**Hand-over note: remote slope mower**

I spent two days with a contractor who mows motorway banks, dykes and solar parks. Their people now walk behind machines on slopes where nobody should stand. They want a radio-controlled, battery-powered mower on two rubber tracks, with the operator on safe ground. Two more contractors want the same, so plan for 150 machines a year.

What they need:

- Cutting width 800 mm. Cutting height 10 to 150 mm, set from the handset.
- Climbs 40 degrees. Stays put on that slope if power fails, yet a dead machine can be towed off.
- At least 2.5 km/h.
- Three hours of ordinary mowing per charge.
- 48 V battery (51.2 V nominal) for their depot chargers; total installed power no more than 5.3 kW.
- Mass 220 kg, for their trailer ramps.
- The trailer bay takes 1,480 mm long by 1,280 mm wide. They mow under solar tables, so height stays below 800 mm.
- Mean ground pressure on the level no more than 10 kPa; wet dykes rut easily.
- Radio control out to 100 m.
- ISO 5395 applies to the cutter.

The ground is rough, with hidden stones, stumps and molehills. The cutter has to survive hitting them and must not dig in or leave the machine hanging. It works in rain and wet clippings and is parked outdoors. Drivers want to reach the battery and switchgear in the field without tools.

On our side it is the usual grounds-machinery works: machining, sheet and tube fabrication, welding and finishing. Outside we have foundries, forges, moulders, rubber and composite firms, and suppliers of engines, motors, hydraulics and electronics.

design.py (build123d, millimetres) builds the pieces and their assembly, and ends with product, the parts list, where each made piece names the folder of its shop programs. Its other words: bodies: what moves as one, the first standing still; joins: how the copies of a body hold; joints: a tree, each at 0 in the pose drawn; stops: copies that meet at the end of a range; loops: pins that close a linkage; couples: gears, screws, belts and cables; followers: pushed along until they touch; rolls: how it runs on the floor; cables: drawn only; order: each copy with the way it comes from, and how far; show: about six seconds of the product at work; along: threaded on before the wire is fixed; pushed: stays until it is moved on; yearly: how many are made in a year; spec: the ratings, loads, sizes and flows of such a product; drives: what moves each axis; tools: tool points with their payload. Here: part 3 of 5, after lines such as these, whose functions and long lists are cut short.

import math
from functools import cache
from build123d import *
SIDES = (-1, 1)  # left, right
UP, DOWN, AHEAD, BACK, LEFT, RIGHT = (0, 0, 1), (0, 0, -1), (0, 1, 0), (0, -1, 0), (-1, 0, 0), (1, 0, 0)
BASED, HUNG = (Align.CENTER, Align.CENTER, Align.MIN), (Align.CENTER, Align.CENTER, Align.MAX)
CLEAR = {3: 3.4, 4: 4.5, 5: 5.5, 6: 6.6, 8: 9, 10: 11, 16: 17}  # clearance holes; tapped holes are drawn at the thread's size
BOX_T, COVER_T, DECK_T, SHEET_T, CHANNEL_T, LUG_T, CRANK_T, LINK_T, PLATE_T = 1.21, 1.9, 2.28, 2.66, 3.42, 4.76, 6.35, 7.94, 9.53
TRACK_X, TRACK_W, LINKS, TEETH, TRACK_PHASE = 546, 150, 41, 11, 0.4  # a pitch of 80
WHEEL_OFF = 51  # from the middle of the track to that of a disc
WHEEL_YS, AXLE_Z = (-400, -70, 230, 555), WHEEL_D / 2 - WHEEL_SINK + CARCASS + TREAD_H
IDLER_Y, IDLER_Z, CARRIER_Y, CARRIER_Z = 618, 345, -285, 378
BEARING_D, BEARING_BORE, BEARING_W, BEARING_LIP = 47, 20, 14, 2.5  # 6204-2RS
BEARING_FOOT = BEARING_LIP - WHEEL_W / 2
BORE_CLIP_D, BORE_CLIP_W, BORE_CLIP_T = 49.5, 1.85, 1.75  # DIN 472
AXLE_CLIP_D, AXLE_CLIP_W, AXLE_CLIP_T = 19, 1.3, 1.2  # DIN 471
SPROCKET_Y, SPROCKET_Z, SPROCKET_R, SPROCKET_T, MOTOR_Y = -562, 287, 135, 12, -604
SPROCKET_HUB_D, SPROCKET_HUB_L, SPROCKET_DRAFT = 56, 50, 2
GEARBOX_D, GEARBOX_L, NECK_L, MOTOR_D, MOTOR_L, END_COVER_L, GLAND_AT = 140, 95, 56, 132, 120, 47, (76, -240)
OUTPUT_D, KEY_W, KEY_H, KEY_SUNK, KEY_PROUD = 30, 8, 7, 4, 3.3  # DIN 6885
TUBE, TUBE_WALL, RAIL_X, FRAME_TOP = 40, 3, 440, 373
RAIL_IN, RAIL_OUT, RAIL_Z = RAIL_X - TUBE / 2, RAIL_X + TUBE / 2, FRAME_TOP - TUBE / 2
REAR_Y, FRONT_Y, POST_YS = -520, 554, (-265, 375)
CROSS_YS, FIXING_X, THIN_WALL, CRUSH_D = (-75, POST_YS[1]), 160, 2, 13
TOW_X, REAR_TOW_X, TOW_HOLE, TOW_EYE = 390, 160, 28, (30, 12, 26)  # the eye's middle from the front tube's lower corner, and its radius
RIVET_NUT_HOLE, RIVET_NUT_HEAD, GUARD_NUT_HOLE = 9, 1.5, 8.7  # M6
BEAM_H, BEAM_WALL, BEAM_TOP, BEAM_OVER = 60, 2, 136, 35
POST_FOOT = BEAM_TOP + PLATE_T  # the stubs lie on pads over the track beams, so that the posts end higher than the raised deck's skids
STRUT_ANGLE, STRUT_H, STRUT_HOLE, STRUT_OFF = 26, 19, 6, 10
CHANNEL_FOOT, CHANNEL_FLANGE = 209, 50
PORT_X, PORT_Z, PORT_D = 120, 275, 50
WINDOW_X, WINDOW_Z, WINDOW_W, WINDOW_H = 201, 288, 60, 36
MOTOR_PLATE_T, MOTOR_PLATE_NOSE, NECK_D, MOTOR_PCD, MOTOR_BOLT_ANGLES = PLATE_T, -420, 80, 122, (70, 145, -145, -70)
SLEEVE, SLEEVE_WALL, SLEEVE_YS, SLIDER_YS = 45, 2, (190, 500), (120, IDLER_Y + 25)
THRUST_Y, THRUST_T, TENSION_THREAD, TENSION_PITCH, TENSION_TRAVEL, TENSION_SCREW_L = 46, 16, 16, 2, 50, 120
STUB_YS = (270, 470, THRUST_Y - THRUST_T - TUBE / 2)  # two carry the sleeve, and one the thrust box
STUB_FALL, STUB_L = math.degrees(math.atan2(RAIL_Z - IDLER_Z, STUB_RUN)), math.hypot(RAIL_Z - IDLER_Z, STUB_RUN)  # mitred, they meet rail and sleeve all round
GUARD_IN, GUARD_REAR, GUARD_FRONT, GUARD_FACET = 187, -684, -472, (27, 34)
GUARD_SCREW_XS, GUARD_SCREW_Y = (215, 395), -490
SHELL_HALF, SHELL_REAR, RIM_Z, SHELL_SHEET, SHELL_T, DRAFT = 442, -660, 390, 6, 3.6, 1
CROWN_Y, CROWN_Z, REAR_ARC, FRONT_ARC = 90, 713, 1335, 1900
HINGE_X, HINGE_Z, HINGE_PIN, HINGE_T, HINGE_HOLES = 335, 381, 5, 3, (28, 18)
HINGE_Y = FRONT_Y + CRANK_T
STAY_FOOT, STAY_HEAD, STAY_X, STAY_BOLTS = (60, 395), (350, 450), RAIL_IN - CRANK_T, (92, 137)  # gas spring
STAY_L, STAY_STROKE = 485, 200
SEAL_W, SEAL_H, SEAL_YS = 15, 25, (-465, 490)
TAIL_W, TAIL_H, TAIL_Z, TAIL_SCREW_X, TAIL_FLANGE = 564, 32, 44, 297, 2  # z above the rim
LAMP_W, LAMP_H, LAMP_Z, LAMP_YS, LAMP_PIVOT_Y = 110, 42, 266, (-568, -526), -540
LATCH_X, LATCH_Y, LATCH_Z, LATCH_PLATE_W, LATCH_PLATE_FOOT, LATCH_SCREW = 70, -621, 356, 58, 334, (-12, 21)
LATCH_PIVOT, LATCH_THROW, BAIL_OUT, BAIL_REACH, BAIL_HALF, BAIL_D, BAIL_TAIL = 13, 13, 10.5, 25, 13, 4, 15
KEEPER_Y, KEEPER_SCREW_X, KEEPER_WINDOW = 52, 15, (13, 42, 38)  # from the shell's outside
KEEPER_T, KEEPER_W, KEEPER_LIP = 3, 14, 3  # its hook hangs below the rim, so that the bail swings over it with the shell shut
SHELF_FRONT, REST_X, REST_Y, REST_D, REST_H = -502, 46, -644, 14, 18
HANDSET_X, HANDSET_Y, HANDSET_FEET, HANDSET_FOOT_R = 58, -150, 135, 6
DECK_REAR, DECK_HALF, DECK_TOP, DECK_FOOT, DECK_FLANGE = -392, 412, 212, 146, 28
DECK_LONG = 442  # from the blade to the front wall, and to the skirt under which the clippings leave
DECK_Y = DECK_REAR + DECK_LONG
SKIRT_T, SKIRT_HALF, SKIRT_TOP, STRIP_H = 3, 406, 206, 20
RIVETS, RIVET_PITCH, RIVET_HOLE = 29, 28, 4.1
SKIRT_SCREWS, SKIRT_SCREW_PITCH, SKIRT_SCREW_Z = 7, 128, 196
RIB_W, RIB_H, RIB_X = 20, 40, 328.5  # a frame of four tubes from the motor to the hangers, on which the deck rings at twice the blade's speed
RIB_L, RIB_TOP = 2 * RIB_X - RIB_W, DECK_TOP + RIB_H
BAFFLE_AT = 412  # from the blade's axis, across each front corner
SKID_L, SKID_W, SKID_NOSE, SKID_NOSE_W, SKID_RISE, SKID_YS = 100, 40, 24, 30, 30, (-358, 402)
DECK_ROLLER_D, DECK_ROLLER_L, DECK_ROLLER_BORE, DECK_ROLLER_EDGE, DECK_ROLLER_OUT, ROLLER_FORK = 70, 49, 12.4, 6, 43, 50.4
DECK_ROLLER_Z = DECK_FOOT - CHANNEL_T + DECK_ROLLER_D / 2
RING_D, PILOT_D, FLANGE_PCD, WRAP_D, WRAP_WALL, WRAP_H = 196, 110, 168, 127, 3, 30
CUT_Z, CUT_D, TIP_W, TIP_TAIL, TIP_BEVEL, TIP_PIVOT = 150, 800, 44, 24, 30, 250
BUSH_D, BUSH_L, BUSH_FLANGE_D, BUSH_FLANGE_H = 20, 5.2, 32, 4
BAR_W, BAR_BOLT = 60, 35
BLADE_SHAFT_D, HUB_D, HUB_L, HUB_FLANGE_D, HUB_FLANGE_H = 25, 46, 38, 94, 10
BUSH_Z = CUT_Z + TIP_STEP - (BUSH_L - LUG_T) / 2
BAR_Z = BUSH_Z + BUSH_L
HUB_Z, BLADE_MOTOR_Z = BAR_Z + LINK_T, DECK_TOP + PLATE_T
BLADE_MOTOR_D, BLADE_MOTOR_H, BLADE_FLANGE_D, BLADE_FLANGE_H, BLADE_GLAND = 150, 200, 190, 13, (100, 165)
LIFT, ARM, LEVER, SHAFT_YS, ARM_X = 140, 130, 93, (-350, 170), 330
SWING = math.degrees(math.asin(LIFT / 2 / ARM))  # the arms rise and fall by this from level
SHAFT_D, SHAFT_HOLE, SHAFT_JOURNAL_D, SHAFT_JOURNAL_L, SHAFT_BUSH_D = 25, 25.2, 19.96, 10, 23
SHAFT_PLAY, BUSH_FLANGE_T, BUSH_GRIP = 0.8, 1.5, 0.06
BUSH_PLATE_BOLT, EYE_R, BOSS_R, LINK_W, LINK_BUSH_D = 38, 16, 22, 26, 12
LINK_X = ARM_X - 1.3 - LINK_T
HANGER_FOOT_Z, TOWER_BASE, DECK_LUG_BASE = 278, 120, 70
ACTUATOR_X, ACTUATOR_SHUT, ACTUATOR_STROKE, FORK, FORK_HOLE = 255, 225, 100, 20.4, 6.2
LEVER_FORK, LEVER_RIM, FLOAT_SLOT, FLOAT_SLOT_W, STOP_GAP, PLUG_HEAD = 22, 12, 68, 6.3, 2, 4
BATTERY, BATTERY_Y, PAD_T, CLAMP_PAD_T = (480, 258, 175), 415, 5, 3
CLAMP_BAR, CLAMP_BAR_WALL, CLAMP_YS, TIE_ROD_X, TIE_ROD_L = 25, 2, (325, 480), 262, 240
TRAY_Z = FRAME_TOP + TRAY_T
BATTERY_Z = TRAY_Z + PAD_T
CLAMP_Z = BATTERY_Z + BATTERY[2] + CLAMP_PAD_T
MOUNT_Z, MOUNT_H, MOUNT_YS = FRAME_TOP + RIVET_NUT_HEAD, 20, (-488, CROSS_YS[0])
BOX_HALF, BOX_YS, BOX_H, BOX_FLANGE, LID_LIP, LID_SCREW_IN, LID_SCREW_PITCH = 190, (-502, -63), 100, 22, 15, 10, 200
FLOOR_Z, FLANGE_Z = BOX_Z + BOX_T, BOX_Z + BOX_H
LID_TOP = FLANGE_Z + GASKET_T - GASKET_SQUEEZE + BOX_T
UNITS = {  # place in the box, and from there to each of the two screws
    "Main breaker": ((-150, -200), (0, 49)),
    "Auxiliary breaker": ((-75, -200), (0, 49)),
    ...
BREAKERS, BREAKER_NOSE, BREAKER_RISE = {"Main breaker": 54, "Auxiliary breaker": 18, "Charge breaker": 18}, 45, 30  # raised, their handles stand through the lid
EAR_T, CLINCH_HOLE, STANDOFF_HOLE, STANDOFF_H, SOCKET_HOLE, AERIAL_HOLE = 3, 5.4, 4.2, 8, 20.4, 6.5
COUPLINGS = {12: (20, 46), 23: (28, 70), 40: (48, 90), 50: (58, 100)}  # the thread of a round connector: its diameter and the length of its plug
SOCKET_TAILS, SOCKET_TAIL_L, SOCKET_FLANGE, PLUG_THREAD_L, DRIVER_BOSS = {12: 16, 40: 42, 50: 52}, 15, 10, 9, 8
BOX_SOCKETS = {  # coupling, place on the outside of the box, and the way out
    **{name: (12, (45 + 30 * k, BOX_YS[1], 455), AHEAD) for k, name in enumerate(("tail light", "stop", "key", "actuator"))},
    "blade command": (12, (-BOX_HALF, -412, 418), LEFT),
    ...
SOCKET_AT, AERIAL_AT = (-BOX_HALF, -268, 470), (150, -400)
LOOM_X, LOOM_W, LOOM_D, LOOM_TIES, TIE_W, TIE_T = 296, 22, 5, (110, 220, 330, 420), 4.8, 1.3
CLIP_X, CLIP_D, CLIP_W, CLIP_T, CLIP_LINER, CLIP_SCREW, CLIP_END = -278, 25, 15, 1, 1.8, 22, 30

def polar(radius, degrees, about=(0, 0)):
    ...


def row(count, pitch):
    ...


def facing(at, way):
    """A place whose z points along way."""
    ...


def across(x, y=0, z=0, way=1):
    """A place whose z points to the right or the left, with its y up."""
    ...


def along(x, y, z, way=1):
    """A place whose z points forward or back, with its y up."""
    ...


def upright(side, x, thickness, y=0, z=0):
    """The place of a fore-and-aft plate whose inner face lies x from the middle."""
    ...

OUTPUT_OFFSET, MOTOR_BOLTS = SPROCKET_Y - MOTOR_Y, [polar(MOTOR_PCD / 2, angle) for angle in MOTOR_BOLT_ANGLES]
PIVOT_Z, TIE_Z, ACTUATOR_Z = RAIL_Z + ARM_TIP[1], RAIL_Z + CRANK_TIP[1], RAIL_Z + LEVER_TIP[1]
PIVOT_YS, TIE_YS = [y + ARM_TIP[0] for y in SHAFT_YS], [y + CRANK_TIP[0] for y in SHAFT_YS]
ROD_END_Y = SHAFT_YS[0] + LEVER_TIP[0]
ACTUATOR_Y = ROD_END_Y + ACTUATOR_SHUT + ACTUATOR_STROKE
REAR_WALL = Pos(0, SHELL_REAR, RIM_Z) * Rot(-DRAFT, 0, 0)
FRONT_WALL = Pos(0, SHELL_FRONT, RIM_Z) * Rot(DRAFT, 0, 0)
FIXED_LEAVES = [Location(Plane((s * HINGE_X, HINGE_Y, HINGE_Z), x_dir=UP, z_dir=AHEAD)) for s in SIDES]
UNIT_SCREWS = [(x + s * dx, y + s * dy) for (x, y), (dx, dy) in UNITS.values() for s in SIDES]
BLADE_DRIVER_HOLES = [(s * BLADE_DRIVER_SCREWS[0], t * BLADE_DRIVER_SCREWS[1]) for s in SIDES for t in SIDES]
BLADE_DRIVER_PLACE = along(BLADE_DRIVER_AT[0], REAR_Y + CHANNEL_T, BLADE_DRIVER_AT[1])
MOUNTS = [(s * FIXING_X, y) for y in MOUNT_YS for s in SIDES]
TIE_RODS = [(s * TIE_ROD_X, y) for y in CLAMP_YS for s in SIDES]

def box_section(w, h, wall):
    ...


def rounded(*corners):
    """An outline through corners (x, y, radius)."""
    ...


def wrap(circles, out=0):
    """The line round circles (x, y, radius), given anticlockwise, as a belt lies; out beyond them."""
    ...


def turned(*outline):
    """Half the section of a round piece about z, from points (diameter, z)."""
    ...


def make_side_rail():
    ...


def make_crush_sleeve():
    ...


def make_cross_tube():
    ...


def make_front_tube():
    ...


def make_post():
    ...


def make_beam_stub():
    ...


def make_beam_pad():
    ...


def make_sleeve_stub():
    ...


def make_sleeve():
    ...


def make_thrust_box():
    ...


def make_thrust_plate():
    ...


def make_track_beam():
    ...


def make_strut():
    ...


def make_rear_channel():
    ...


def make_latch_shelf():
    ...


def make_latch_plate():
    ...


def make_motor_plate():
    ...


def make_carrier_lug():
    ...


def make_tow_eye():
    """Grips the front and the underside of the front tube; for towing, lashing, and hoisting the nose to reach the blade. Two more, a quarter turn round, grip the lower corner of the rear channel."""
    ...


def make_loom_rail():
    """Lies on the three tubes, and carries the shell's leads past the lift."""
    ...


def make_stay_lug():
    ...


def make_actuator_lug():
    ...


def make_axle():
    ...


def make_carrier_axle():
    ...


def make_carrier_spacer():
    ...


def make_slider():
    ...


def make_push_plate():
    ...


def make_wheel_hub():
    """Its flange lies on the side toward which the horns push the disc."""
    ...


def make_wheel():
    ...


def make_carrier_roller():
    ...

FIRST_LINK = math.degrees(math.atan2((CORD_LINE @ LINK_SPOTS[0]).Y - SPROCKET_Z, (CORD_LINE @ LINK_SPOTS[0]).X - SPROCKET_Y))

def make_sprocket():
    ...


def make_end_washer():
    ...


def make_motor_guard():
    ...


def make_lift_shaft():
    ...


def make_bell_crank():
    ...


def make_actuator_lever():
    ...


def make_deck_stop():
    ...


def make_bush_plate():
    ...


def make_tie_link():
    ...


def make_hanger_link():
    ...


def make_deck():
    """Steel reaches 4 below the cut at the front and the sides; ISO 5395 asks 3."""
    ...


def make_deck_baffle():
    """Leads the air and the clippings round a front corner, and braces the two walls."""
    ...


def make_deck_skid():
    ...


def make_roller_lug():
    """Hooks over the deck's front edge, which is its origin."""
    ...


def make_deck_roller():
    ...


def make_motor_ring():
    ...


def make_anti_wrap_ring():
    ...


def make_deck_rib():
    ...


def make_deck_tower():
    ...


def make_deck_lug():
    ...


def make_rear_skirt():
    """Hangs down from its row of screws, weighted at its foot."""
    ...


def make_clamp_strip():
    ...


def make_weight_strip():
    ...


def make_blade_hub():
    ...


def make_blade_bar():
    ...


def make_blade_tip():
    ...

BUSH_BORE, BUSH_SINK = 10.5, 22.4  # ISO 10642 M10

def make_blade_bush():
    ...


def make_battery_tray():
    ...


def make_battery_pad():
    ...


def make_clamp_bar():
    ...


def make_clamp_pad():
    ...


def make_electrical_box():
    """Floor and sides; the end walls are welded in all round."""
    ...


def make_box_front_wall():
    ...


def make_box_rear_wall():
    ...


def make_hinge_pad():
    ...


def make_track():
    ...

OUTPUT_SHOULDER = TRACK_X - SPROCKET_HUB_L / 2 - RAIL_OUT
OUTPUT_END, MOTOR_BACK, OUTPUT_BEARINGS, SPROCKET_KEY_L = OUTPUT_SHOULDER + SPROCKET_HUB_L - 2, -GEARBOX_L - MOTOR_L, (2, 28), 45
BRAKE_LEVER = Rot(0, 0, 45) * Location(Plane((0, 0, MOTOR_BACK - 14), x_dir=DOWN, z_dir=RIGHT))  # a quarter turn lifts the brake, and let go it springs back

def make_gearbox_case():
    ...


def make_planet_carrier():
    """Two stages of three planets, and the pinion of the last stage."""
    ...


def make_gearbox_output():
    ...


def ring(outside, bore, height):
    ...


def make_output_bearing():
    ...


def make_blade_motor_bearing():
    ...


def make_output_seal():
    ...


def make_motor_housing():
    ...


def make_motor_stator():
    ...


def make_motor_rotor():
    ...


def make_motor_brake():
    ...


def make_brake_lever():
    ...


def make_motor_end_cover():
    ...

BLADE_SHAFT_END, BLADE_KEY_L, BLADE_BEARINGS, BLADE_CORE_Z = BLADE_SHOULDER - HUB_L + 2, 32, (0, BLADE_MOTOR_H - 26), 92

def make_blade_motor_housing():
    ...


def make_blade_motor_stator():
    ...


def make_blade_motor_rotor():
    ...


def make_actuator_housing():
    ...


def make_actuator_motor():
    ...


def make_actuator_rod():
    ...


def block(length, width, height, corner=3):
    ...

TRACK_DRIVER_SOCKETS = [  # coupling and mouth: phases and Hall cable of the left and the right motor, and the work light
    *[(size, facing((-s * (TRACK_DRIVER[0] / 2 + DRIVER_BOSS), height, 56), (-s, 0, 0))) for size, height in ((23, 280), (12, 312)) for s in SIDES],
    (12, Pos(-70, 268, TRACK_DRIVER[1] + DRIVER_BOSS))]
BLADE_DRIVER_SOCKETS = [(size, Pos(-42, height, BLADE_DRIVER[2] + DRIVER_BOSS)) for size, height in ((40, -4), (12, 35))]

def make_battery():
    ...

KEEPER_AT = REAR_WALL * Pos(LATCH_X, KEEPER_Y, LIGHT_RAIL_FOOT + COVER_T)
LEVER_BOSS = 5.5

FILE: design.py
def make_latch_lever():
    with BuildPart() as lever:
        extrude(Plane.YZ * Face(wrap([(-LATCH_THROW, BAIL_OUT, LEVER_BOSS), (0, LATCH_PIVOT, LEVER_BOSS), (-27, LATCH_PIVOT + 1.5, 3)])), amount=5.8, both=True)
        with Locations((0, 2 * LEVER_BOSS, LATCH_PIVOT)):  # between its cheeks
            Box(6.6, 34, 4 * LEVER_BOSS, align=(Align.CENTER, Align.MAX, Align.CENTER), mode=Mode.SUBTRACT)
        with Locations((0, -24, LATCH_PIVOT)):
            Box(8, 15, 3, align=(Align.CENTER, Align.MAX, Align.CENTER))
        with Locations(across(0, -LATCH_THROW, BAIL_OUT)):
            Hole(2.55)
        with Locations(across(0, 0, LATCH_PIVOT)):
            Hole(2.05)
    return lever.part


def make_latch_grip():
    with BuildPart() as grip:
        extrude(Plane.XY.offset(LATCH_PIVOT) * Face(wrap([(0, -41, 4.5), (0, -62, 6.5)])), amount=3, both=True)
        fillet(grip.edges().group_by(Axis.Z)[0] + grip.edges().group_by(Axis.Z)[-1], 2)
        add(make_latch_lever(), mode=Mode.SUBTRACT)
    return grip.part


def make_latch_bail():
    tail, bar = -LATCH_THROW - BAIL_TAIL, 3.5
    with BuildPart() as bail:
        with BuildLine(Plane.XY.offset(BAIL_OUT)) as wire:
            FilletPolyline((-BAIL_HALF, tail), (-BAIL_HALF, BAIL_REACH), (BAIL_HALF, BAIL_REACH), (BAIL_HALF, tail), radius=5)
        with BuildSketch(Plane(wire.wire() @ 0, z_dir=wire.wire() % 0)):
            Circle(BAIL_D / 2)
        sweep(path=wire.wire())
        with Locations(across(0, -LATCH_THROW, BAIL_OUT)):  # the trunnion
            Cylinder(2.5, 2 * BAIL_HALF - BAIL_D)
        with Locations(*[(s * (BAIL_HALF - 1.5), -LATCH_THROW, BAIL_OUT) for s in SIDES]):
            Box(11, 2 * bar, 2 * bar)
        with Locations(*[facing((s * BAIL_HALF, way * bar - LATCH_THROW, BAIL_OUT), (0, way, 0)) for s in SIDES for way in SIDES]):  # the nuts that set its length
            add(hexagon(HEX[4][0], 3.2))
    return bail.part


def make_latch_keeper():
    _, y, z = (KEEPER_AT.inverse() * Pos(LATCH_X, LATCH_Y - BAIL_OUT, LATCH_Z + BAIL_REACH)).position
    leg, lip, seat, t = y + BAIL_D / 2 + 0.3, y - BAIL_D / 2 - 0.3, z - BAIL_D / 2 - 0.4, KEEPER_T
    hook = rounded((0, 0, 0), (0, t, 0), (leg, t, t + 1), (leg, seat, 1), (lip, seat, 1), (lip, seat + KEEPER_LIP, 1), (lip - t, seat + KEEPER_LIP, 1), (lip - t, seat - t, t + 1), (leg + t, seat - t, t + 1), (leg + t, 0, 1))
    with BuildPart() as keeper:
        with Locations((0, -3)):
            add(block(2 * KEEPER_SCREW_X + 12, 20, t))
        with GridLocations(2 * KEEPER_SCREW_X, 0, 2, 1):
            Hole(CLEAR[4] / 2)
        extrude(Plane.YZ * hook, amount=KEEPER_W / 2, both=True)
    return keeper.part


def make_shell_rest():
    with BuildPart() as rest:
        Cylinder(REST_D / 2, REST_H, align=BASED)
        fillet(rest.edges().group_by(Axis.Z)[-1], 1.5)
        Cylinder(2.5, 10, align=HUNG)
    return rest.part


def make_seal_strip():
    with BuildPart() as seal:
        Box(SEAL_W, SEAL_YS[1] - SEAL_YS[0], SEAL_H, align=(Align.CENTER, Align.MIN, Align.MIN))
    return seal.part


def make_buffer_stud_plate():
    with BuildPart() as plate:
        revolve(turned((0, -18), (5, -18), (6, -17.5), (6, 0), (19.4, 0), (19.4, 2), (0, 2)), Axis.Z)
    return plate.part


def make_buffer_rubber():
    with BuildPart() as rubber:
        revolve(turned((0, 2), (20, 2), (20, MOUNT_H - 2), (9.4, MOUNT_H - 2), (9.4, MOUNT_H - 7), (0, MOUNT_H - 7)), Axis.Z)
    return rubber.part


def make_buffer_nut_plate():
    with BuildPart() as plate:
        revolve(turned((0, MOUNT_H - 7), (9.4, MOUNT_H - 7), (9.4, MOUNT_H - 2), (19.4, MOUNT_H - 2), (19.4, MOUNT_H), (6, MOUNT_H), (6, MOUNT_H - 6), (0, MOUNT_H - 6)), Axis.Z)
    return plate.part


def edging(wide, high, corner):
    """Rubber channel round an opening of the rear channel."""
    with BuildPart() as trim:
        for grown, top, foot in ((2, 1, 0), (0, 0, -CHANNEL_T), (2, -CHANNEL_T, -CHANNEL_T - 1)):
            with BuildSketch(Plane.XY.offset(foot)):
                for d, mode in ((grown, Mode.ADD), (-1, Mode.SUBTRACT)):
                    if corner:
                        RectangleRounded(wide + 2 * d, high + 2 * d, corner + d, mode=mode)
                    else:
                        Circle(wide / 2 + d, mode=mode)
            extrude(amount=top - foot)
    return trim.part


def make_window_edging():
    return edging(WINDOW_W, WINDOW_H, 4)


def make_port_edging():
    return edging(PORT_D, PORT_D, 0)


TIE_MOUNT_H = 5


def make_tie_mount():
    with BuildPart() as mount:  # its cable tie is left out
        add(block(19, 19, 2, 2))
        add(block(10, 10, TIE_MOUNT_H, 1))
        with Locations((0, 0, 2)):
            Box(10, 4, 1.5, align=BASED, mode=Mode.SUBTRACT)
    return mount.part


def make_cable_tie():
    """Drawn round the loom rail, which lies on z = 0, and the leads on it."""
    wide, high = LOOM_W - 2 * TIE_T, CHANNEL_T + LOOM_D
    with BuildPart() as tie:
        with BuildSketch(Plane.XZ):
            with Locations((0, high / 2)):
                RectangleRounded(wide + 2 * TIE_T, high + 2 * TIE_T, TIE_T)
                Rectangle(wide, high, mode=Mode.SUBTRACT)
        extrude(amount=TIE_W / 2, both=True)
        with Locations((0, 0, high)):
            Box(8, 7.9, 5.6, align=BASED)
    return tie.part


# The clip lies on z = 0, its bundle runs along y, and its screw is at +x.
CLIP_AXIS, CLIP_LEGS = CLIP_D / 2 + CLIP_LINER + CLIP_T, 2 * CLIP_T


def make_clip_band():
    with BuildPart() as band:  # its two legs are drawn as one
        with BuildSketch(Plane.XZ):
            Rectangle(CLIP_END, CLIP_LEGS, align=Align.MIN)
            with Locations((0, CLIP_AXIS)):
                Circle(CLIP_AXIS)
                Circle(CLIP_AXIS - CLIP_T, mode=Mode.SUBTRACT)
        extrude(amount=CLIP_W / 2, both=True)
        with Locations((CLIP_SCREW, 0)):
            Hole(3.2)
    return band.part


def make_clip_liner():
    return ring(CLIP_D + 2 * CLIP_LINER, CLIP_D, CLIP_W)


PLUG_GRIP = 0.08  # its ribs, which give by half a millimetre, are drawn as a plain skirt


def make_tube_plug(wide, high, wall):
    with BuildPart() as plug:
        add(block(wide, high, PLUG_HEAD, 2 * wall))
        chamfer(plug.edges().group_by(Axis.Z)[-1], 1.5)
        extrude(box_section(wide - 2 * wall + PLUG_GRIP, high - 2 * wall + PLUG_GRIP, 1.6), amount=15, dir=DOWN)
    return plug.part


# ---------------------------------------------------------------- Standard parts

HEX = {4: (7, 2.8), 5: (8, 3.5), 6: (10, 4), 8: (13, 5.3), 10: (16, 6.4), 16: (24, 10)}  # across flats, height of a bolt's head
SOCKET = {3: 2.5, 4: 3, 5: 4, 6: 5, 8: 6, 10: 8}
CAP_HEAD = {3: 5.5, 4: 7, 5: 8.5, 6: 10, 8: 13, 10: 16}
THIN_NUT, NUT, LOCK_NUT = {6: 3.2, 8: 4, 16: 8}, {6: 5.2, 8: 6.8}, {4: 5, 5: 6.2, 6: 7, 8: 9.2, 10: 11.4}
LOCK_WASHER, LOCK_WASHER_T = {8: (13.5, 8.7), 10: (21, 10.7)}, 2.5  # DIN 25201
# Screws that have neither lock nut nor lock washer go in with medium threadlocker, except the hand screws of the box lid


def shank(d, length, top=0):
    return [(0, -length), (d - 1.2 * min(1, d / 6), -length), (d, 0.6 * min(1, d / 6) - length), (d, top)]


def hexagon(flats, height):
    """A head or nut on z = 0, its corners turned off."""
    corner, cut = 1.16 * flats, 0.06 * flats
    with BuildPart() as head:
        with BuildSketch():
            RegularPolygon(flats / 2, 6, major_radius=False)
        extrude(amount=height)
        revolve(turned((0, 0), (flats - 0.1, 0), (corner, cut), (corner, height - cut), (flats - 0.1, height), (0, height)), Axis.Z, mode=Mode.INTERSECT)
    return head.part


def socket_screw(outline, key, depth):
    with BuildPart() as screw:
        revolve(turned(*outline), Axis.Z)
        with BuildSketch(Plane.XY.offset(outline[-1][1])):
            RegularPolygon(key / 2, 6, major_radius=False)
        extrude(amount=-depth, mode=Mode.SUBTRACT)
    return screw.part


def make_hex_bolt(d, length):
    with BuildPart() as bolt:
        add(hexagon(*HEX[d]))
        revolve(turned(*shank(d, length), (0, 0)), Axis.Z)
    return bolt.part


def make_cap_screw(d, length):
    return socket_screw([*shank(d, length), (CAP_HEAD[d], 0), (CAP_HEAD[d], 0.9 * d), (CAP_HEAD[d] - 0.2 * d, d), (0, d)], SOCKET[d], 0.55 * d)


def make_hand_screw():
    """DIN 464 M4 x 8; its knurl is left out."""
    with BuildPart() as screw:
        revolve(turned(*shank(4, 8), (8, 0), (8, 6), (16, 6), (16, 9.5), (0, 9.5)), Axis.Z)
    return screw.part


def make_button_screw(length):
    return socket_screw([*shank(6, length), (10.5, 0), (10.5, 0.5), (9.5, 1.3), (7.6, 2.4), (4.8, 3.3), (0, 3.3)], 4, 2.1)


def make_countersunk_screw():
    return socket_screw([*shank(10, 35, (10 - BUSH_SINK) / 2), (BUSH_SINK, 0), (0, 0)], 6, 3.6)


def make_shoulder_screw(d, length, thread, neck, reach, head_d, head_h):
    """ISO 7379; the shoulder seats on z = 0."""
    outline = [*shank(thread, reach, -neck), (0.78 * thread, -neck), (0.78 * thread, 0), (d - 0.02, 0), (d - 0.02, length), (head_d, length), (head_d, length + head_h - 0.5), (head_d - 1, length + head_h), (0, length + head_h)]
    return socket_screw(outline, d / 2, 0.6 * head_h)


def make_nut(d, heights=NUT):
    with BuildPart() as nut:
        add(hexagon(HEX[d][0], heights[d]))
        Hole(d / 2)
    return nut.part


def make_lock_nut(d):
    flats, collar = HEX[d][0], LOCK_NUT[d] * 0.74
    with BuildPart() as nut:
        add(hexagon(flats, collar))
        revolve(turned((0, collar), (0.94 * flats, collar), (0.8 * flats, LOCK_NUT[d]), (0, LOCK_NUT[d])), Axis.Z)
        Hole(d / 2)
    return nut.part


def make_lock_washer(d):
    return ring(*LOCK_WASHER[d], LOCK_WASHER_T)


def make_float_washer():
    return ring(10, 5.3, 1)


def make_tie_rod():
    with BuildPart() as rod:
        revolve(turned(*shank(8, TIE_ROD_L), (0, 0)), Axis.Z)
    return rod.part


def make_clinch_nut(d, hole, body, height):
    with BuildPart() as nut:
        revolve(turned((d, -0.9), (hole, -0.9), (hole, 0), (body, 0), (body, height), (d, height)), Axis.Z)
    return nut.part


RIVET_NUT_L, RIVET_NUT_THREAD = 16.5, 6.5


def make_rivet_nut():
    with BuildPart() as nut:  # the collar that folds up behind the wall is left out
        revolve(turned((7.2, RIVET_NUT_HEAD), (13, RIVET_NUT_HEAD), (13, 0), (RIVET_NUT_HOLE, 0), (RIVET_NUT_HOLE, 0.4 - RIVET_NUT_L), (RIVET_NUT_HOLE - 0.8, -RIVET_NUT_L), (6, -RIVET_NUT_L),
                       (6, RIVET_NUT_THREAD - RIVET_NUT_L), (7.2, RIVET_NUT_THREAD - RIVET_NUT_L)), Axis.Z)
    return nut.part


PILLAR_AF, PILLAR_THREAD, PILLAR_UNDERCUT = 7, 8, 1.05  # M4


def make_breaker_pillar():
    with BuildPart() as pillar:
        Cylinder(0.59 * PILLAR_AF, BREAKER_RISE, align=BASED)
        chamfer(pillar.edges().filter_by(GeomType.CIRCLE), 0.08 * PILLAR_AF)
        with BuildSketch():
            RegularPolygon(PILLAR_AF / 2, 6, major_radius=False, rotation=30)
        extrude(amount=BREAKER_RISE, mode=Mode.INTERSECT)
        with Locations((0, 0, BREAKER_RISE)):
            Cylinder(2, PILLAR_THREAD, align=HUNG, mode=Mode.SUBTRACT)
        Cylinder(2 - 0.65 * 0.7, PILLAR_UNDERCUT, align=HUNG)
        with Locations((0, 0, -PILLAR_UNDERCUT)):
            Cylinder(2, PILLAR_THREAD - PILLAR_UNDERCUT, align=HUNG)
        chamfer(pillar.edges().group_by(Axis.Z)[0], 0.6 * 0.7)
    return pillar.part


def make_standoff():
    return ring(STANDOFF_HOLE, 3, STANDOFF_H)


def make_blind_rivet():
    grip = SKIRT_T + 2 * COVER_T
    with BuildPart() as rivet:
        revolve(turned((0, 0.5), (2.4, 0.5), (2.4, 1.7), (5.4, 1.4), (8.4, 0.6), (8.4, 0), (4, 0), (4, -grip), (5.8, -grip), (5.8, -grip - 2), (4.2, -grip - 4), (0, -grip - 4)), Axis.Z)
    return rivet.part


def make_key(length):
    with BuildPart() as key:
        with BuildSketch():
            SlotOverall(length, KEY_W)
        extrude(amount=KEY_H)
    return key.part


def make_flanged_bush(bore, outside, length, flange):
    wall = (outside - bore) / 2
    with BuildPart() as bush:
        revolve(turned((bore + 0.02, wall - length), (outside - 0.4, wall - length), (outside + BUSH_GRIP, wall - length + 0.6), (outside + BUSH_GRIP, 0), (flange, 0), (flange, wall), (bore + wall, wall), (bore + 0.02, wall / 2)), Axis.Z)
    return bush.part


def make_bearing_inner_ring():
    return ring(28.6, BEARING_BORE, BEARING_W)


def make_bearing_outer_ring():
    return ring(BEARING_D, 28.7, BEARING_W)


def circlip(groove, width, lug, thickness):
    """Lies in its groove; width and lug reach outward from it on a shaft, and inward (below 0) in a bore."""
    with BuildPart() as clip:
        with BuildSketch():
            Circle(groove / 2 + max(width, 0))
            Circle(groove / 2 + min(width, 0), mode=Mode.SUBTRACT)
            with Locations(*[polar(groove / 2 + lug / 2, -90 + s * 17) for s in SIDES]):
                Circle(abs(lug) / 2 - 0.05)
                Circle(1, mode=Mode.SUBTRACT)
            Rectangle(2.5, groove, align=(Align.CENTER, Align.MAX), mode=Mode.SUBTRACT)
        extrude(amount=thickness)
    return clip.part


def make_bore_circlip():
    return circlip(BORE_CLIP_D, -4.4, -6.4, BORE_CLIP_T)


def make_shaft_circlip():
    return circlip(AXLE_CLIP_D, 2.6, 4, AXLE_CLIP_T)


# ---------------------------------------------------------------- Where the copies go; left before right, rear before front

HERE, OVER, ROUND = Location(), Rot(180, 0, 0), Rot(0, 0, 180)
HALF_TURNS = (ROUND, HERE)

POSTS = [(s, y) for s in SIDES for y in POST_YS]
ROAD_AXLES = [(s * TRACK_X, y, AXLE_Z) for s in SIDES for y in WHEEL_YS]
IDLER_AXLES = [(s * TRACK_X, IDLER_Y, IDLER_Z) for s in SIDES]
CARRIER_AXLES = [(s * TRACK_X, CARRIER_Y, CARRIER_Z) for s in SIDES]
WHEELS = [across(x + way * WHEEL_OFF, y, z, way) for x, y, z in ROAD_AXLES + IDLER_AXLES for way in SIDES]
CARRIERS = [across(s * (TRACK_X + way * WHEEL_OFF), CARRIER_Y, CARRIER_Z, s * way) for way in (1, -1) for s in SIDES]  # the outer ones first
BEARINGS = [at * Pos(0, 0, BEARING_FOOT) for at in WHEELS + CARRIERS]
CIRCLIPS = [at * Pos(0, 0, BEARING_W) for at in BEARINGS]
TENSIONERS = [along(s * TRACK_X, THRUST_Y, IDLER_Z) for s in SIDES]

DRIVES = [across(s * RAIL_OUT, MOTOR_Y, SPROCKET_Z, s) * turn for s, turn in zip(SIDES, HALF_TURNS)]
OUTPUTS = [at * Pos(OUTPUT_OFFSET, 0) * Rot(0, 0, s * FIRST_LINK) for s, at in zip(SIDES, DRIVES)]
GEARBOX_SCREWS = [at * Pos(x, y, MOTOR_PLATE_T) for at in DRIVES for x, y in MOTOR_BOLTS]
GUARDS = [Pos(-(RAIL_OUT + GUARD_IN) / 2, 0, FRAME_TOP + CHANNEL_FOOT) * Rot(0, 180, 0), Pos((RAIL_OUT + GUARD_IN) / 2, 0)]

GUARD_SCREWS = [facing((s * x, GUARD_SCREW_Y, z), way) for z, way in ((FRAME_TOP + COVER_T, UP), (CHANNEL_FOOT - COVER_T, DOWN)) for s in SIDES for x in GUARD_SCREW_XS]
KEYED = Rot(0, 90, 0)  # a key along the shaft, its top toward +x

SHAFT_ENDS = [(s, y) for y in SHAFT_YS for s in SIDES]
BUSH_PLATES = [across(s * RAIL_IN, y, RAIL_Z, -s) for s, y in SHAFT_ENDS]
BUSH_BOLTS = [at * Pos(s * BUSH_PLATE_BOLT, 0) for at in BUSH_PLATES for s in SIDES]
PIN_PLACES = [(PIVOT_YS[0], PIVOT_Z), (TIE_YS[0], TIE_Z), (TIE_YS[1], TIE_Z), (PIVOT_YS[1], PIVOT_Z), (PIVOT_YS[1], HANGER_FOOT_Z)]
LINK_PINS = [across(s * ARM_X, y, z, -s) for y, z in PIN_PLACES for s in SIDES]
FORK_XS = (ACTUATOR_X - FORK / 2 - LUG_T, ACTUATOR_X + FORK / 2)
ACTUATOR = Location(Plane((ACTUATOR_X, ACTUATOR_Y, ACTUATOR_Z), x_dir=DOWN, z_dir=BACK))
LEVER_XS = (ACTUATOR_X - LEVER_FORK / 2 - CHANNEL_T, ACTUATOR_X + LEVER_FORK / 2)
ACTUATOR_PINS = [across(FORK_XS[1] + LUG_T, ACTUATOR_Y, ACTUATOR_Z, -1), across(LEVER_XS[1] + CHANNEL_T + 0.6, ROD_END_Y, ACTUATOR_Z, -1)]
DECK_STOPS = [Pos(s * RIB_X, CROSS_YS[0], RIB_TOP + STOP_GAP + PLUG_HEAD) for s in SIDES]

DECK, BLADE_MOTOR = Pos(0, DECK_Y, DECK_TOP), Pos(0, DECK_Y, BLADE_MOTOR_Z)
RIB_Y = (PIVOT_YS[0] - TOWER_BASE / 2 + PIVOT_YS[1] + DECK_LUG_BASE / 2) / 2
DECK_RIBS = [*[Pos(s * RIB_X, RIB_Y, DECK_TOP + RIB_H / 2) * Rot(0, 0, 90) for s in SIDES], *[DECK * Pos(0, s * (RING_D + RIB_W) / 2, RIB_H / 2) for s in SIDES]]
RIB_ENDS = [along(s * RIB_X, RIB_Y + way * RIB_L / 2, DECK_TOP + RIB_H / 2, way) * Rot(0, 0, 90) for way in SIDES for s in SIDES]
BAFFLES = [Pos(0, DECK_Y, DECK_FOOT) * Rot(0, 0, -45 * s) * along(s * (DECK_HALF - DECK_LONG) / math.sqrt(2), BAFFLE_AT, 0) for s in SIDES]
SKIDS = [Pos(s * (DECK_HALF - SKID_W / 2), DECK_Y + y, DECK_FOOT) for y in SKID_YS for s in SIDES]
DECK_ROLLER = across(0, DECK_Y + DECK_LONG + DECK_ROLLER_OUT, DECK_ROLLER_Z, -1)
ROLLER_PIN = DECK_ROLLER * Pos(0, 0, -ROLLER_FORK / 2 - LUG_T)
SKIRT = along(0, DECK_REAR, SKIRT_SCREW_Z, -1)
SKIRT_BOLTS = [SKIRT * Pos(x, 0) for x in row(SKIRT_SCREWS, SKIRT_SCREW_PITCH)]
WEIGHT_STRIP = SKIRT * Pos(0, DECK_FOOT + STRIP_H / 2 - SKIRT_SCREW_Z)
TIPS = [Pos(0, DECK_Y, BUSH_Z) * turn * Pos(TIP_PIVOT, 0) for turn in HALF_TURNS]
UNDER_BAR = Pos(0, DECK_Y, BAR_Z) * OVER
BAR_SCREWS = [UNDER_BAR * Pos(s * BAR_BOLT, 0) for s in SIDES]
FLANGE_SCREWS = [BLADE_MOTOR * Pos(*polar(FLANGE_PCD / 2, 45 + 90 * k), BLADE_FLANGE_H) for k in range(4)]

IN_BOX = {name: Pos(x, y, FLOOR_Z + BREAKER_RISE * (name in BREAKERS)) for name, ((x, y), _) in UNITS.items()}
PILLARS = UNIT_SCREWS[:2 * len(BREAKERS)]
SOCKET_PLACE, AERIAL = facing(SOCKET_AT, LEFT), Pos(*AERIAL_AT, LID_TOP)
END_WALLS = [Pos(0, y) * turn for y, turn in zip(BOX_YS, HALF_TURNS)]
ON_BOX = {size: [facing(at, way) for name, (coupling, at, way) in BOX_SOCKETS.items() if coupling == size and name != "key"] for size in SOCKET_TAILS}
TRACK_DRIVER_PLACE = along(0, REAR_Y + CHANNEL_T, 0)
BLADE_DRIVER_BOLTS = [BLADE_DRIVER_PLACE * Pos(*at) for at in BLADE_DRIVER_HOLES]
PLUGS = {  # coupling, and the mouth of its socket
    **{name: (size, facing(at, way) * Pos(0, 0, SOCKET_FLANGE)) for name, (size, at, way) in BOX_SOCKETS.items()},
    **{name: (size, TRACK_DRIVER_PLACE * at) for name, (size, at) in zip(("left phases", "right phases", "left Hall", "right Hall", "work light"), TRACK_DRIVER_SOCKETS)},
    **{name: (size, BLADE_DRIVER_PLACE * at) for name, (size, at) in zip(("blade phases", "blade Hall"), BLADE_DRIVER_SOCKETS)},
}
PLUGGED = {size: [at for name, (coupling, at) in PLUGS.items() if coupling == size and name != "key"] for size in COUPLINGS}
KEY_SOCKET, KEY_PLUG = facing(*BOX_SOCKETS["key"][1:]), PLUGS["key"][1]  # four heavier pins: two for the key switch, two for the voltmeter
CLIP = Pos(CLIP_X, CROSS_YS[0], FRAME_TOP - TUBE - RIVET_NUT_HEAD) * OVER
TAIL_LIGHT, WORK_LIGHT = REAR_WALL * along(0, 0, TAIL_Z, -1), along(0, LAMP_YS[1], LAMP_Z, -1)
LATCH = along(LATCH_X, LATCH_Y, LATCH_Z, -1)

STAY_EYE_X = STAY_X - 6
STAY_SHUT = math.dist(STAY_FOOT, STAY_HEAD)
STAY_WAY = (Vector(0, *STAY_HEAD) - Vector(0, *STAY_FOOT)).normalized()
STAY_ROD, STAY_TUBE = (Location(Plane((STAY_EYE_X, *eye), x_dir=(1, 0, 0), z_dir=STAY_WAY * way)) for eye, way in ((STAY_FOOT, 1), (STAY_HEAD, -1)))
STAY_PINS = [across(STAY_X, *eye, -1) for eye in (STAY_FOOT, STAY_HEAD)]
HINGE_AT = (HINGE_Y + HINGE_PIN, HINGE_Z)


def hinge_angle(stay_length):
    """The angle at the shell's hinge between the two eyes of the gas spring."""
    foot, head = math.dist(HINGE_AT, STAY_FOOT), math.dist(HINGE_AT, STAY_HEAD)
    return math.degrees(math.acos((foot**2 + head**2 - stay_length**2) / (2 * foot * head)))


SHELL_OPENS = round(hinge_angle(STAY_L) - hinge_angle(STAY_SHUT), 2)
HANDSET_ARC = REAR_ARC + HANDSET_FOOT_R  # its feet and hump lie on the dome
HANDSET = (Pos(HANDSET_X, CROWN_Y, CROWN_Z - REAR_ARC) * Rot(math.degrees(math.asin((CROWN_Y - HANDSET_Y) / HANDSET_ARC)), 0, 0) * Pos(0, 0, HANDSET_ARC)
           * Rot(-math.degrees(math.asin(HANDSET_FEET / 2 / HANDSET_ARC)), 0, 0))


def under_roof(x, y):
    """A place on the inside of the dome, its z pointing inward."""
    arc = FRONT_ARC if y > CROWN_Y else REAR_ARC
    return Pos(x, CROWN_Y, CROWN_Z - arc) * Rot(math.degrees(math.asin((CROWN_Y - y) / arc)), 0, 0) * Pos(0, 0, arc - SHELL_T - 0.04) * OVER


SHELL_LOOM_X = LOOM_X - 16
SHELL_MOUNTS = [FRONT_WALL * facing((SHELL_LOOM_X, -SHELL_T - 0.04, 110), BACK), *[under_roof(SHELL_LOOM_X, y) for y in (490, 250, 0, -150, -360, -560)]]


def lifted(places, z):
    return [at * Pos(0, 0, z) for at in places]


def behind(places, z):
    """Turned over, z behind each place."""
    return [at * Pos(0, 0, -z) * OVER for at in places]


def copies(piece, places):
    return [at * piece for at in places]


if __name__ == "__main__":
    assembly = Compound(children=[
        # Frame
        *copies(make_side_rail(), [Pos(s * RAIL_X, 0, RAIL_Z) for s in SIDES]),  # Side rail
        *copies(make_crush_sleeve(), BUSH_BOLTS),  # Crush sleeve
        *copies(make_cross_tube(), [Pos(0, y, RAIL_Z) for y in CROSS_YS]),  # Cross tube
        Pos(0, FRONT_Y - TUBE / 2, RAIL_Z) * make_front_tube(),  # Front tube-1
        *copies(make_hinge_pad(), [at * Pos(-HINGE_HOLES[0], 0) for at in FIXED_LEAVES]),  # Hinge pad
        HERE * make_rear_channel(),  # Rear channel-1
        HERE * make_latch_shelf(),  # Latch shelf-1
        LATCH * make_latch_plate(),  # Latch plate-1
        *copies(make_post(), [Pos(s * RAIL_X, y, POST_FOOT) for s, y in POSTS]),  # Post
        *copies(make_beam_stub(), [across(s * RAIL_OUT, y, POST_FOOT + TUBE / 2, s) for s, y in POSTS]),  # Beam stub
        *copies(make_beam_pad(), [Pos(s * TRACK_X, y, BEAM_TOP) for s, y in POSTS]),  # Beam pad
        *copies(make_track_beam(), [Pos(s * TRACK_X, 0, BEAM_TOP - BEAM_H / 2) for s in SIDES]),  # Track beam
        *copies(make_strut(), [along(s * RAIL_OUT, y + math.copysign(STRUT_OFF, y) + s * LUG_T / 2, POST_FOOT + TUBE, -s) for s, y in POSTS]),  # Strut
        *copies(make_motor_plate(), [upright(s, RAIL_OUT, MOTOR_PLATE_T, MOTOR_Y, SPROCKET_Z) for s in SIDES]),  # Motor plate
        *copies(make_carrier_lug(), [upright(s, RAIL_OUT, PLATE_T, CARRIER_Y, CARRIER_Z) for s in SIDES]),  # Carrier lug
        *copies(make_carrier_axle(), [across(s * RAIL_OUT, CARRIER_Y, CARRIER_Z, s) for s in SIDES]),  # Carrier axle
        *copies(make_axle(), [across(*at) for at in ROAD_AXLES + IDLER_AXLES]),  # Axle
        *copies(make_sleeve_stub(), [across(s * RAIL_OUT, y, RAIL_Z, s) * Rot(STUB_FALL, 0, 0) for y in STUB_YS for s in SIDES]),  # Sleeve stub
        *copies(make_sleeve(), lifted(TENSIONERS, SLEEVE_YS[0] - THRUST_Y)),  # Sleeve
        *copies(make_thrust_box(), lifted(TENSIONERS, -THRUST_T - TUBE)),  # Thrust box
        *copies(make_thrust_plate(), lifted(TENSIONERS, -THRUST_T)),  # Thrust plate
        across(STAY_X, *STAY_FOOT) * make_stay_lug(),  # Stay lug-1
        *copies(make_actuator_lug(), [across(x, ACTUATOR_Y, FRAME_TOP) for x in FORK_XS]),  # Actuator lug
        *copies(make_deck_stop(), DECK_STOPS),  # Deck stop
        *copies(make_tow_eye(), [*[upright(s, TOW_X, PLATE_T, FRONT_Y, FRAME_TOP - TUBE) for s in SIDES], *[upright(s, REAR_TOW_X, PLATE_T, REAR_Y, CHANNEL_FOOT) * Rot(0, 0, -90) for s in SIDES]]),  # Tow eye
        Pos(LOOM_X, 0, FRAME_TOP) * make_loom_rail(),  # Loom rail-1
        *copies(make_tube_plug(TUBE, TUBE, TUBE_WALL), [along(s * RAIL_X, FRONT_Y, RAIL_Z) for s in SIDES]),  # Rail plug
        *copies(make_tube_plug(TUBE, TUBE, THIN_WALL), [across(s * (TRACK_X + TUBE / 2), y, POST_FOOT + TUBE / 2, s) for s, y in POSTS]),  # Stub plug
        *copies(make_tube_plug(TUBE, BEAM_H, BEAM_WALL), [along(s * TRACK_X, y + way * BEAM_OVER, BEAM_TOP - BEAM_H / 2, way) for way, y in zip(SIDES, WHEEL_YS[::3]) for s in SIDES]),  # Beam plug
        # Running gear
        *copies(make_slider(), [Pos(s * TRACK_X, 0, IDLER_Z) for s in SIDES]),  # Slider
        *copies(make_push_plate(), lifted(TENSIONERS, SLIDER_YS[0] - THRUST_Y)),  # Push plate
        *copies(make_hex_bolt(TENSION_THREAD, TENSION_SCREW_L), behind(TENSIONERS, THRUST_Y + TENSION_SCREW_L - SLIDER_YS[0])),  # Tension screw
        *copies(make_nut(TENSION_THREAD, THIN_NUT), TENSIONERS),  # Jam nut
        *copies(make_wheel(), WHEELS),  # Wheel
        *copies(make_carrier_roller(), CARRIERS),  # Carrier roller
        *copies(make_wheel_hub(), WHEELS + CARRIERS),  # Wheel hub
        *copies(make_carrier_spacer(), [across(*at) for at in CARRIER_AXLES]),  # Carrier spacer
        *copies(make_bearing_inner_ring(), BEARINGS),  # Bearing inner ring
        *copies(make_bearing_outer_ring(), BEARINGS),  # Bearing outer ring
        *copies(make_bore_circlip(), CIRCLIPS),  # Bore circlip
        *copies(make_shaft_circlip(), CIRCLIPS[:-2]),  # Shaft circlip
        *copies(make_track(), [across(s * TRACK_X) for s in SIDES]),  # Track
        # Track drives
        *copies(make_gearbox_case(), DRIVES),  # Gearbox case
        *copies(make_planet_carrier(), DRIVES),  # Planet carrier
        *copies(make_gearbox_output(), OUTPUTS),  # Gearbox output
        *copies(make_output_bearing(), [at * Pos(0, 0, z) for at in OUTPUTS for z in OUTPUT_BEARINGS]),  # Output bearing
        *copies(make_output_seal(), lifted(OUTPUTS, NECK_L - 8)),  # Output seal
        *copies(make_motor_housing(), DRIVES),  # Motor housing
        *copies(make_motor_stator(), lifted(DRIVES, (MOTOR_BACK - GEARBOX_L) / 2)),  # Motor stator
        *copies(make_motor_rotor(), DRIVES),  # Motor rotor
        *copies(make_motor_brake(), lifted(DRIVES, MOTOR_BACK)),  # Motor brake
        *copies(make_brake_lever(), [at * BRAKE_LEVER for at in DRIVES]),  # Brake lever
        *copies(make_motor_end_cover(), DRIVES),  # Motor end cover
        *copies(make_lock_washer(10), GEARBOX_SCREWS),  # Gearbox washer
        *copies(make_cap_screw(10, 30), lifted(GEARBOX_SCREWS, LOCK_WASHER_T)),  # Gearbox screw
        *copies(make_key(SPROCKET_KEY_L), [at * Pos(OUTPUT_D / 2 - KEY_SUNK, 0, OUTPUT_SHOULDER + SPROCKET_HUB_L / 2 - 1) * KEYED for at in OUTPUTS]),  # Sprocket key
        *copies(make_sprocket(), lifted(OUTPUTS, TRACK_X - RAIL_OUT)),  # Sprocket
        *copies(make_end_washer(), lifted(OUTPUTS, OUTPUT_SHOULDER + SPROCKET_HUB_L)),  # End washer
        *copies(make_lock_washer(10), [*lifted(OUTPUTS, OUTPUT_SHOULDER + SPROCKET_HUB_L + LUG_T), UNDER_BAR]),  # Lock washer
        *copies(make_hex_bolt(10, 30), lifted(OUTPUTS, OUTPUT_SHOULDER + SPROCKET_HUB_L + LUG_T + LOCK_WASHER_T)),  # Sprocket bolt
        *copies(make_motor_guard(), GUARDS),  # Motor guard
        *copies(make_button_screw(10), GUARD_SCREWS),  # Guard screw
        *copies(make_clinch_nut(6, GUARD_NUT_HOLE, 11, 4), behind(GUARD_SCREWS, COVER_T + CHANNEL_T)),  # Guard nut
        # Deck lift
        *copies(make_lift_shaft(), [across(0, y, RAIL_Z) for y in SHAFT_YS]),  # Lift shaft
        *copies(make_bell_crank(), [upright(s, ARM_X, CRANK_T, y, RAIL_Z) * Rot(0, 0, SWING) for s, y in SHAFT_ENDS]),  # Bell crank
        *copies(make_actuator_lever(), [across(x, SHAFT_YS[0], RAIL_Z) * Rot(0, 0, SWING) for x in LEVER_XS]),  # Actuator lever
        *copies(make_bush_plate(), BUSH_PLATES),  # Bush plate
        *copies(make_flanged_bush(20, SHAFT_BUSH_D, 11, 30), lifted(BUSH_PLATES, PLATE_T)),  # Shaft bush
        *copies(make_hex_bolt(8, 50), behind(BUSH_BOLTS, TUBE)),  # Bush plate bolt
        *copies(make_tie_link(), [upright(s, LINK_X, LINK_T, sum(TIE_YS) / 2, TIE_Z) for s in SIDES]),  # Tie link
        *copies(make_hanger_link(), [upright(s, LINK_X, LINK_T, PIVOT_YS[1], (PIVOT_Z + HANGER_FOOT_Z) / 2) * Rot(0, 0, 90) for s in SIDES]),  # Hanger link
        *copies(make_flanged_bush(10, LINK_BUSH_D, 9, 18), behind(LINK_PINS, LINK_X + LINK_T - ARM_X)),  # Link bush
        *copies(make_shoulder_screw(10, 10, 8, 2.8, 13, 16, 7), LINK_PINS),  # Link pin
        *copies(make_nut(8), behind(LINK_PINS, CRANK_T)),  # Link pin nut
        ACTUATOR * make_actuator_housing(),  # Actuator housing-1
        ACTUATOR * make_actuator_motor(),  # Actuator motor-1
        ACTUATOR * Pos(0, 0, ACTUATOR_STROKE) * make_actuator_rod(),  # Actuator rod-1
        *copies(make_shoulder_screw(6, 30, 5, 2.4, 9.5, 10, 4.5), ACTUATOR_PINS),  # Actuator pin
        ACTUATOR_PINS[1] * OVER * make_float_washer(),  # Float washer-1
        *copies(make_lock_nut(5), [ACTUATOR_PINS[0] * OVER, *behind(ACTUATOR_PINS[1:], 1)]),  # Actuator pin nut
        # Deck and blade
        DECK * make_deck(),  # Deck-1
        DECK * make_motor_ring(),  # Motor ring-1
        DECK * Pos(0, 0, -DECK_T) * make_anti_wrap_ring(),  # Anti-wrap ring-1
        *copies(make_deck_rib(), DECK_RIBS),  # Deck rib
        *copies(make_tube_plug(RIB_H, RIB_W, THIN_WALL), RIB_ENDS + behind(DECK_STOPS, 0)),  # Rib plug
        *copies(make_deck_tower(), [upright(s, LINK_X, LINK_T, PIVOT_YS[0], RIB_TOP) for s in SIDES]),  # Deck tower
        *copies(make_deck_lug(), [upright(s, ARM_X, CRANK_T, PIVOT_YS[1], RIB_TOP) for s in SIDES]),  # Deck lug
        *copies(make_deck_baffle(), BAFFLES),  # Deck baffle
        *copies(make_deck_skid(), SKIDS),  # Deck skid
        *copies(make_roller_lug(), [upright(s, ROLLER_FORK / 2, LUG_T, DECK_Y + DECK_LONG, DECK_TOP) for s in SIDES]),  # Roller lug
        DECK_ROLLER * make_deck_roller(),  # Deck roller-1
        ROLLER_PIN * make_shoulder_screw(12, 60, 10, 3, 16, 18, 8),  # Roller pin-1
        ROLLER_PIN * OVER * make_lock_nut(10),  # Roller nut-1
        SKIRT * make_rear_skirt(),  # Rear skirt-1
        SKIRT * Pos(0, 0, SKIRT_T) * make_clamp_strip(),  # Clamp strip-1
        *copies(make_hex_bolt(6, 16), lifted(SKIRT_BOLTS, SKIRT_T + COVER_T)),  # Skirt screw
        *copies(make_lock_nut(6), behind(SKIRT_BOLTS, DECK_T)),  # Skirt nut
        *copies(make_weight_strip(), [WEIGHT_STRIP * Pos(0, 0, z) for z in (SKIRT_T, -COVER_T)]),  # Weight strip
        *copies(make_blind_rivet(), [WEIGHT_STRIP * Pos(x, 0, SKIRT_T + COVER_T) for x in row(RIVETS, RIVET_PITCH)]),  # Rivet
        BLADE_MOTOR * ROUND * make_blade_motor_housing(),  # Blade motor housing-1
        BLADE_MOTOR * Pos(0, 0, BLADE_CORE_Z) * make_blade_motor_stator(),  # Blade motor stator-1
        BLADE_MOTOR * make_blade_motor_rotor(),  # Blade motor rotor-1
        *copies(make_blade_motor_bearing(), [BLADE_MOTOR * Pos(0, 0, z) for z in BLADE_BEARINGS]),  # Blade motor bearing
        *copies(make_lock_washer(8), FLANGE_SCREWS),  # Blade motor washer
        *copies(make_cap_screw(8, 25), lifted(FLANGE_SCREWS, LOCK_WASHER_T)),  # Blade motor screw
        Pos(BLADE_SHAFT_D / 2 - KEY_SUNK, DECK_Y, HUB_Z + HUB_L / 2) * KEYED * make_key(BLADE_KEY_L),  # Blade key-1
        Pos(0, DECK_Y, HUB_Z) * make_blade_hub(),  # Blade hub-1
        Pos(0, DECK_Y, BAR_Z) * make_blade_bar(),  # Blade bar-1
        *copies(make_lock_washer(8), BAR_SCREWS),  # Bar washer
        *copies(make_hex_bolt(8, 20), lifted(BAR_SCREWS, LOCK_WASHER_T)),  # Bar screw
        UNDER_BAR * Pos(0, 0, LOCK_WASHER_T) * make_hex_bolt(10, 30),  # Blade bolt-1
        *copies(make_blade_tip(), lifted(TIPS, CUT_Z - BUSH_Z)),  # Blade tip
        *copies(make_blade_bush(), TIPS),  # Blade bush
        *copies(make_countersunk_screw(), behind(TIPS, BUSH_FLANGE_H)),  # Tip screw
        *copies(make_lock_nut(10), lifted(TIPS, HUB_Z - BUSH_Z)),  # Tip nut
        # Battery
        Pos(0, BATTERY_Y, FRAME_TOP) * make_battery_tray(),  # Battery tray-1
        Pos(0, BATTERY_Y, TRAY_Z) * make_battery_pad(),  # Battery pad-1
        Pos(0, BATTERY_Y, BATTERY_Z) * make_battery(),  # Battery-1
        *copies(make_clamp_pad(), [Pos(0, y, CLAMP_Z) for y in CLAMP_YS]),  # Clamp pad
        *copies(make_clamp_bar(), [Pos(0, y, CLAMP_Z + CLAMP_BAR / 2) for y in CLAMP_YS]),  # Clamp bar
        *copies(make_tie_rod(), [Pos(x, y, FRAME_TOP + TIE_ROD_L - 15) for x, y in TIE_RODS]),  # Tie rod
        *copies(make_nut(8, THIN_NUT), [Pos(x, y, TRAY_Z) for x, y in TIE_RODS]),  # Tie rod jam nut
        *copies(make_lock_nut(8), [facing((x, y, z), way) for z, way in ((FRAME_TOP, DOWN), (CLAMP_Z + CLAMP_BAR, UP)) for x, y in TIE_RODS]),  # Tie rod nut
        # Electrics
        *copies(make_rivet_nut(), [*[Pos(x, y, FRAME_TOP) for x, y in MOUNTS], CLIP * Pos(CLIP_SCREW, 0, -RIVET_NUT_HEAD)]),  # Rivet nut
        *copies(make_window_edging(), [along(s * WINDOW_X, REAR_Y, WINDOW_Z, -1) for s in SIDES]),  # Window edging
        along(PORT_X, REAR_Y, PORT_Z, -1) * make_port_edging(),  # Port edging-1
        *copies(make_buffer_stud_plate(), [Pos(x, y, MOUNT_Z) for x, y in MOUNTS]),  # Buffer stud plate
        *copies(make_buffer_rubber(), [Pos(x, y, MOUNT_Z) for x, y in MOUNTS]),  # Buffer rubber
        *copies(make_buffer_nut_plate(), [Pos(x, y, MOUNT_Z) for x, y in MOUNTS]),  # Buffer nut plate
        HERE * make_electrical_box(),  # Electrical box-1
        END_WALLS[0] * make_box_rear_wall(),  # Box rear wall-1
        END_WALLS[1] * make_box_front_wall(),  # Box front wall-1
        *copies(make_button_screw(6), [Pos(x, y, FLOOR_Z) for x, y in MOUNTS]),  # Buffer screw
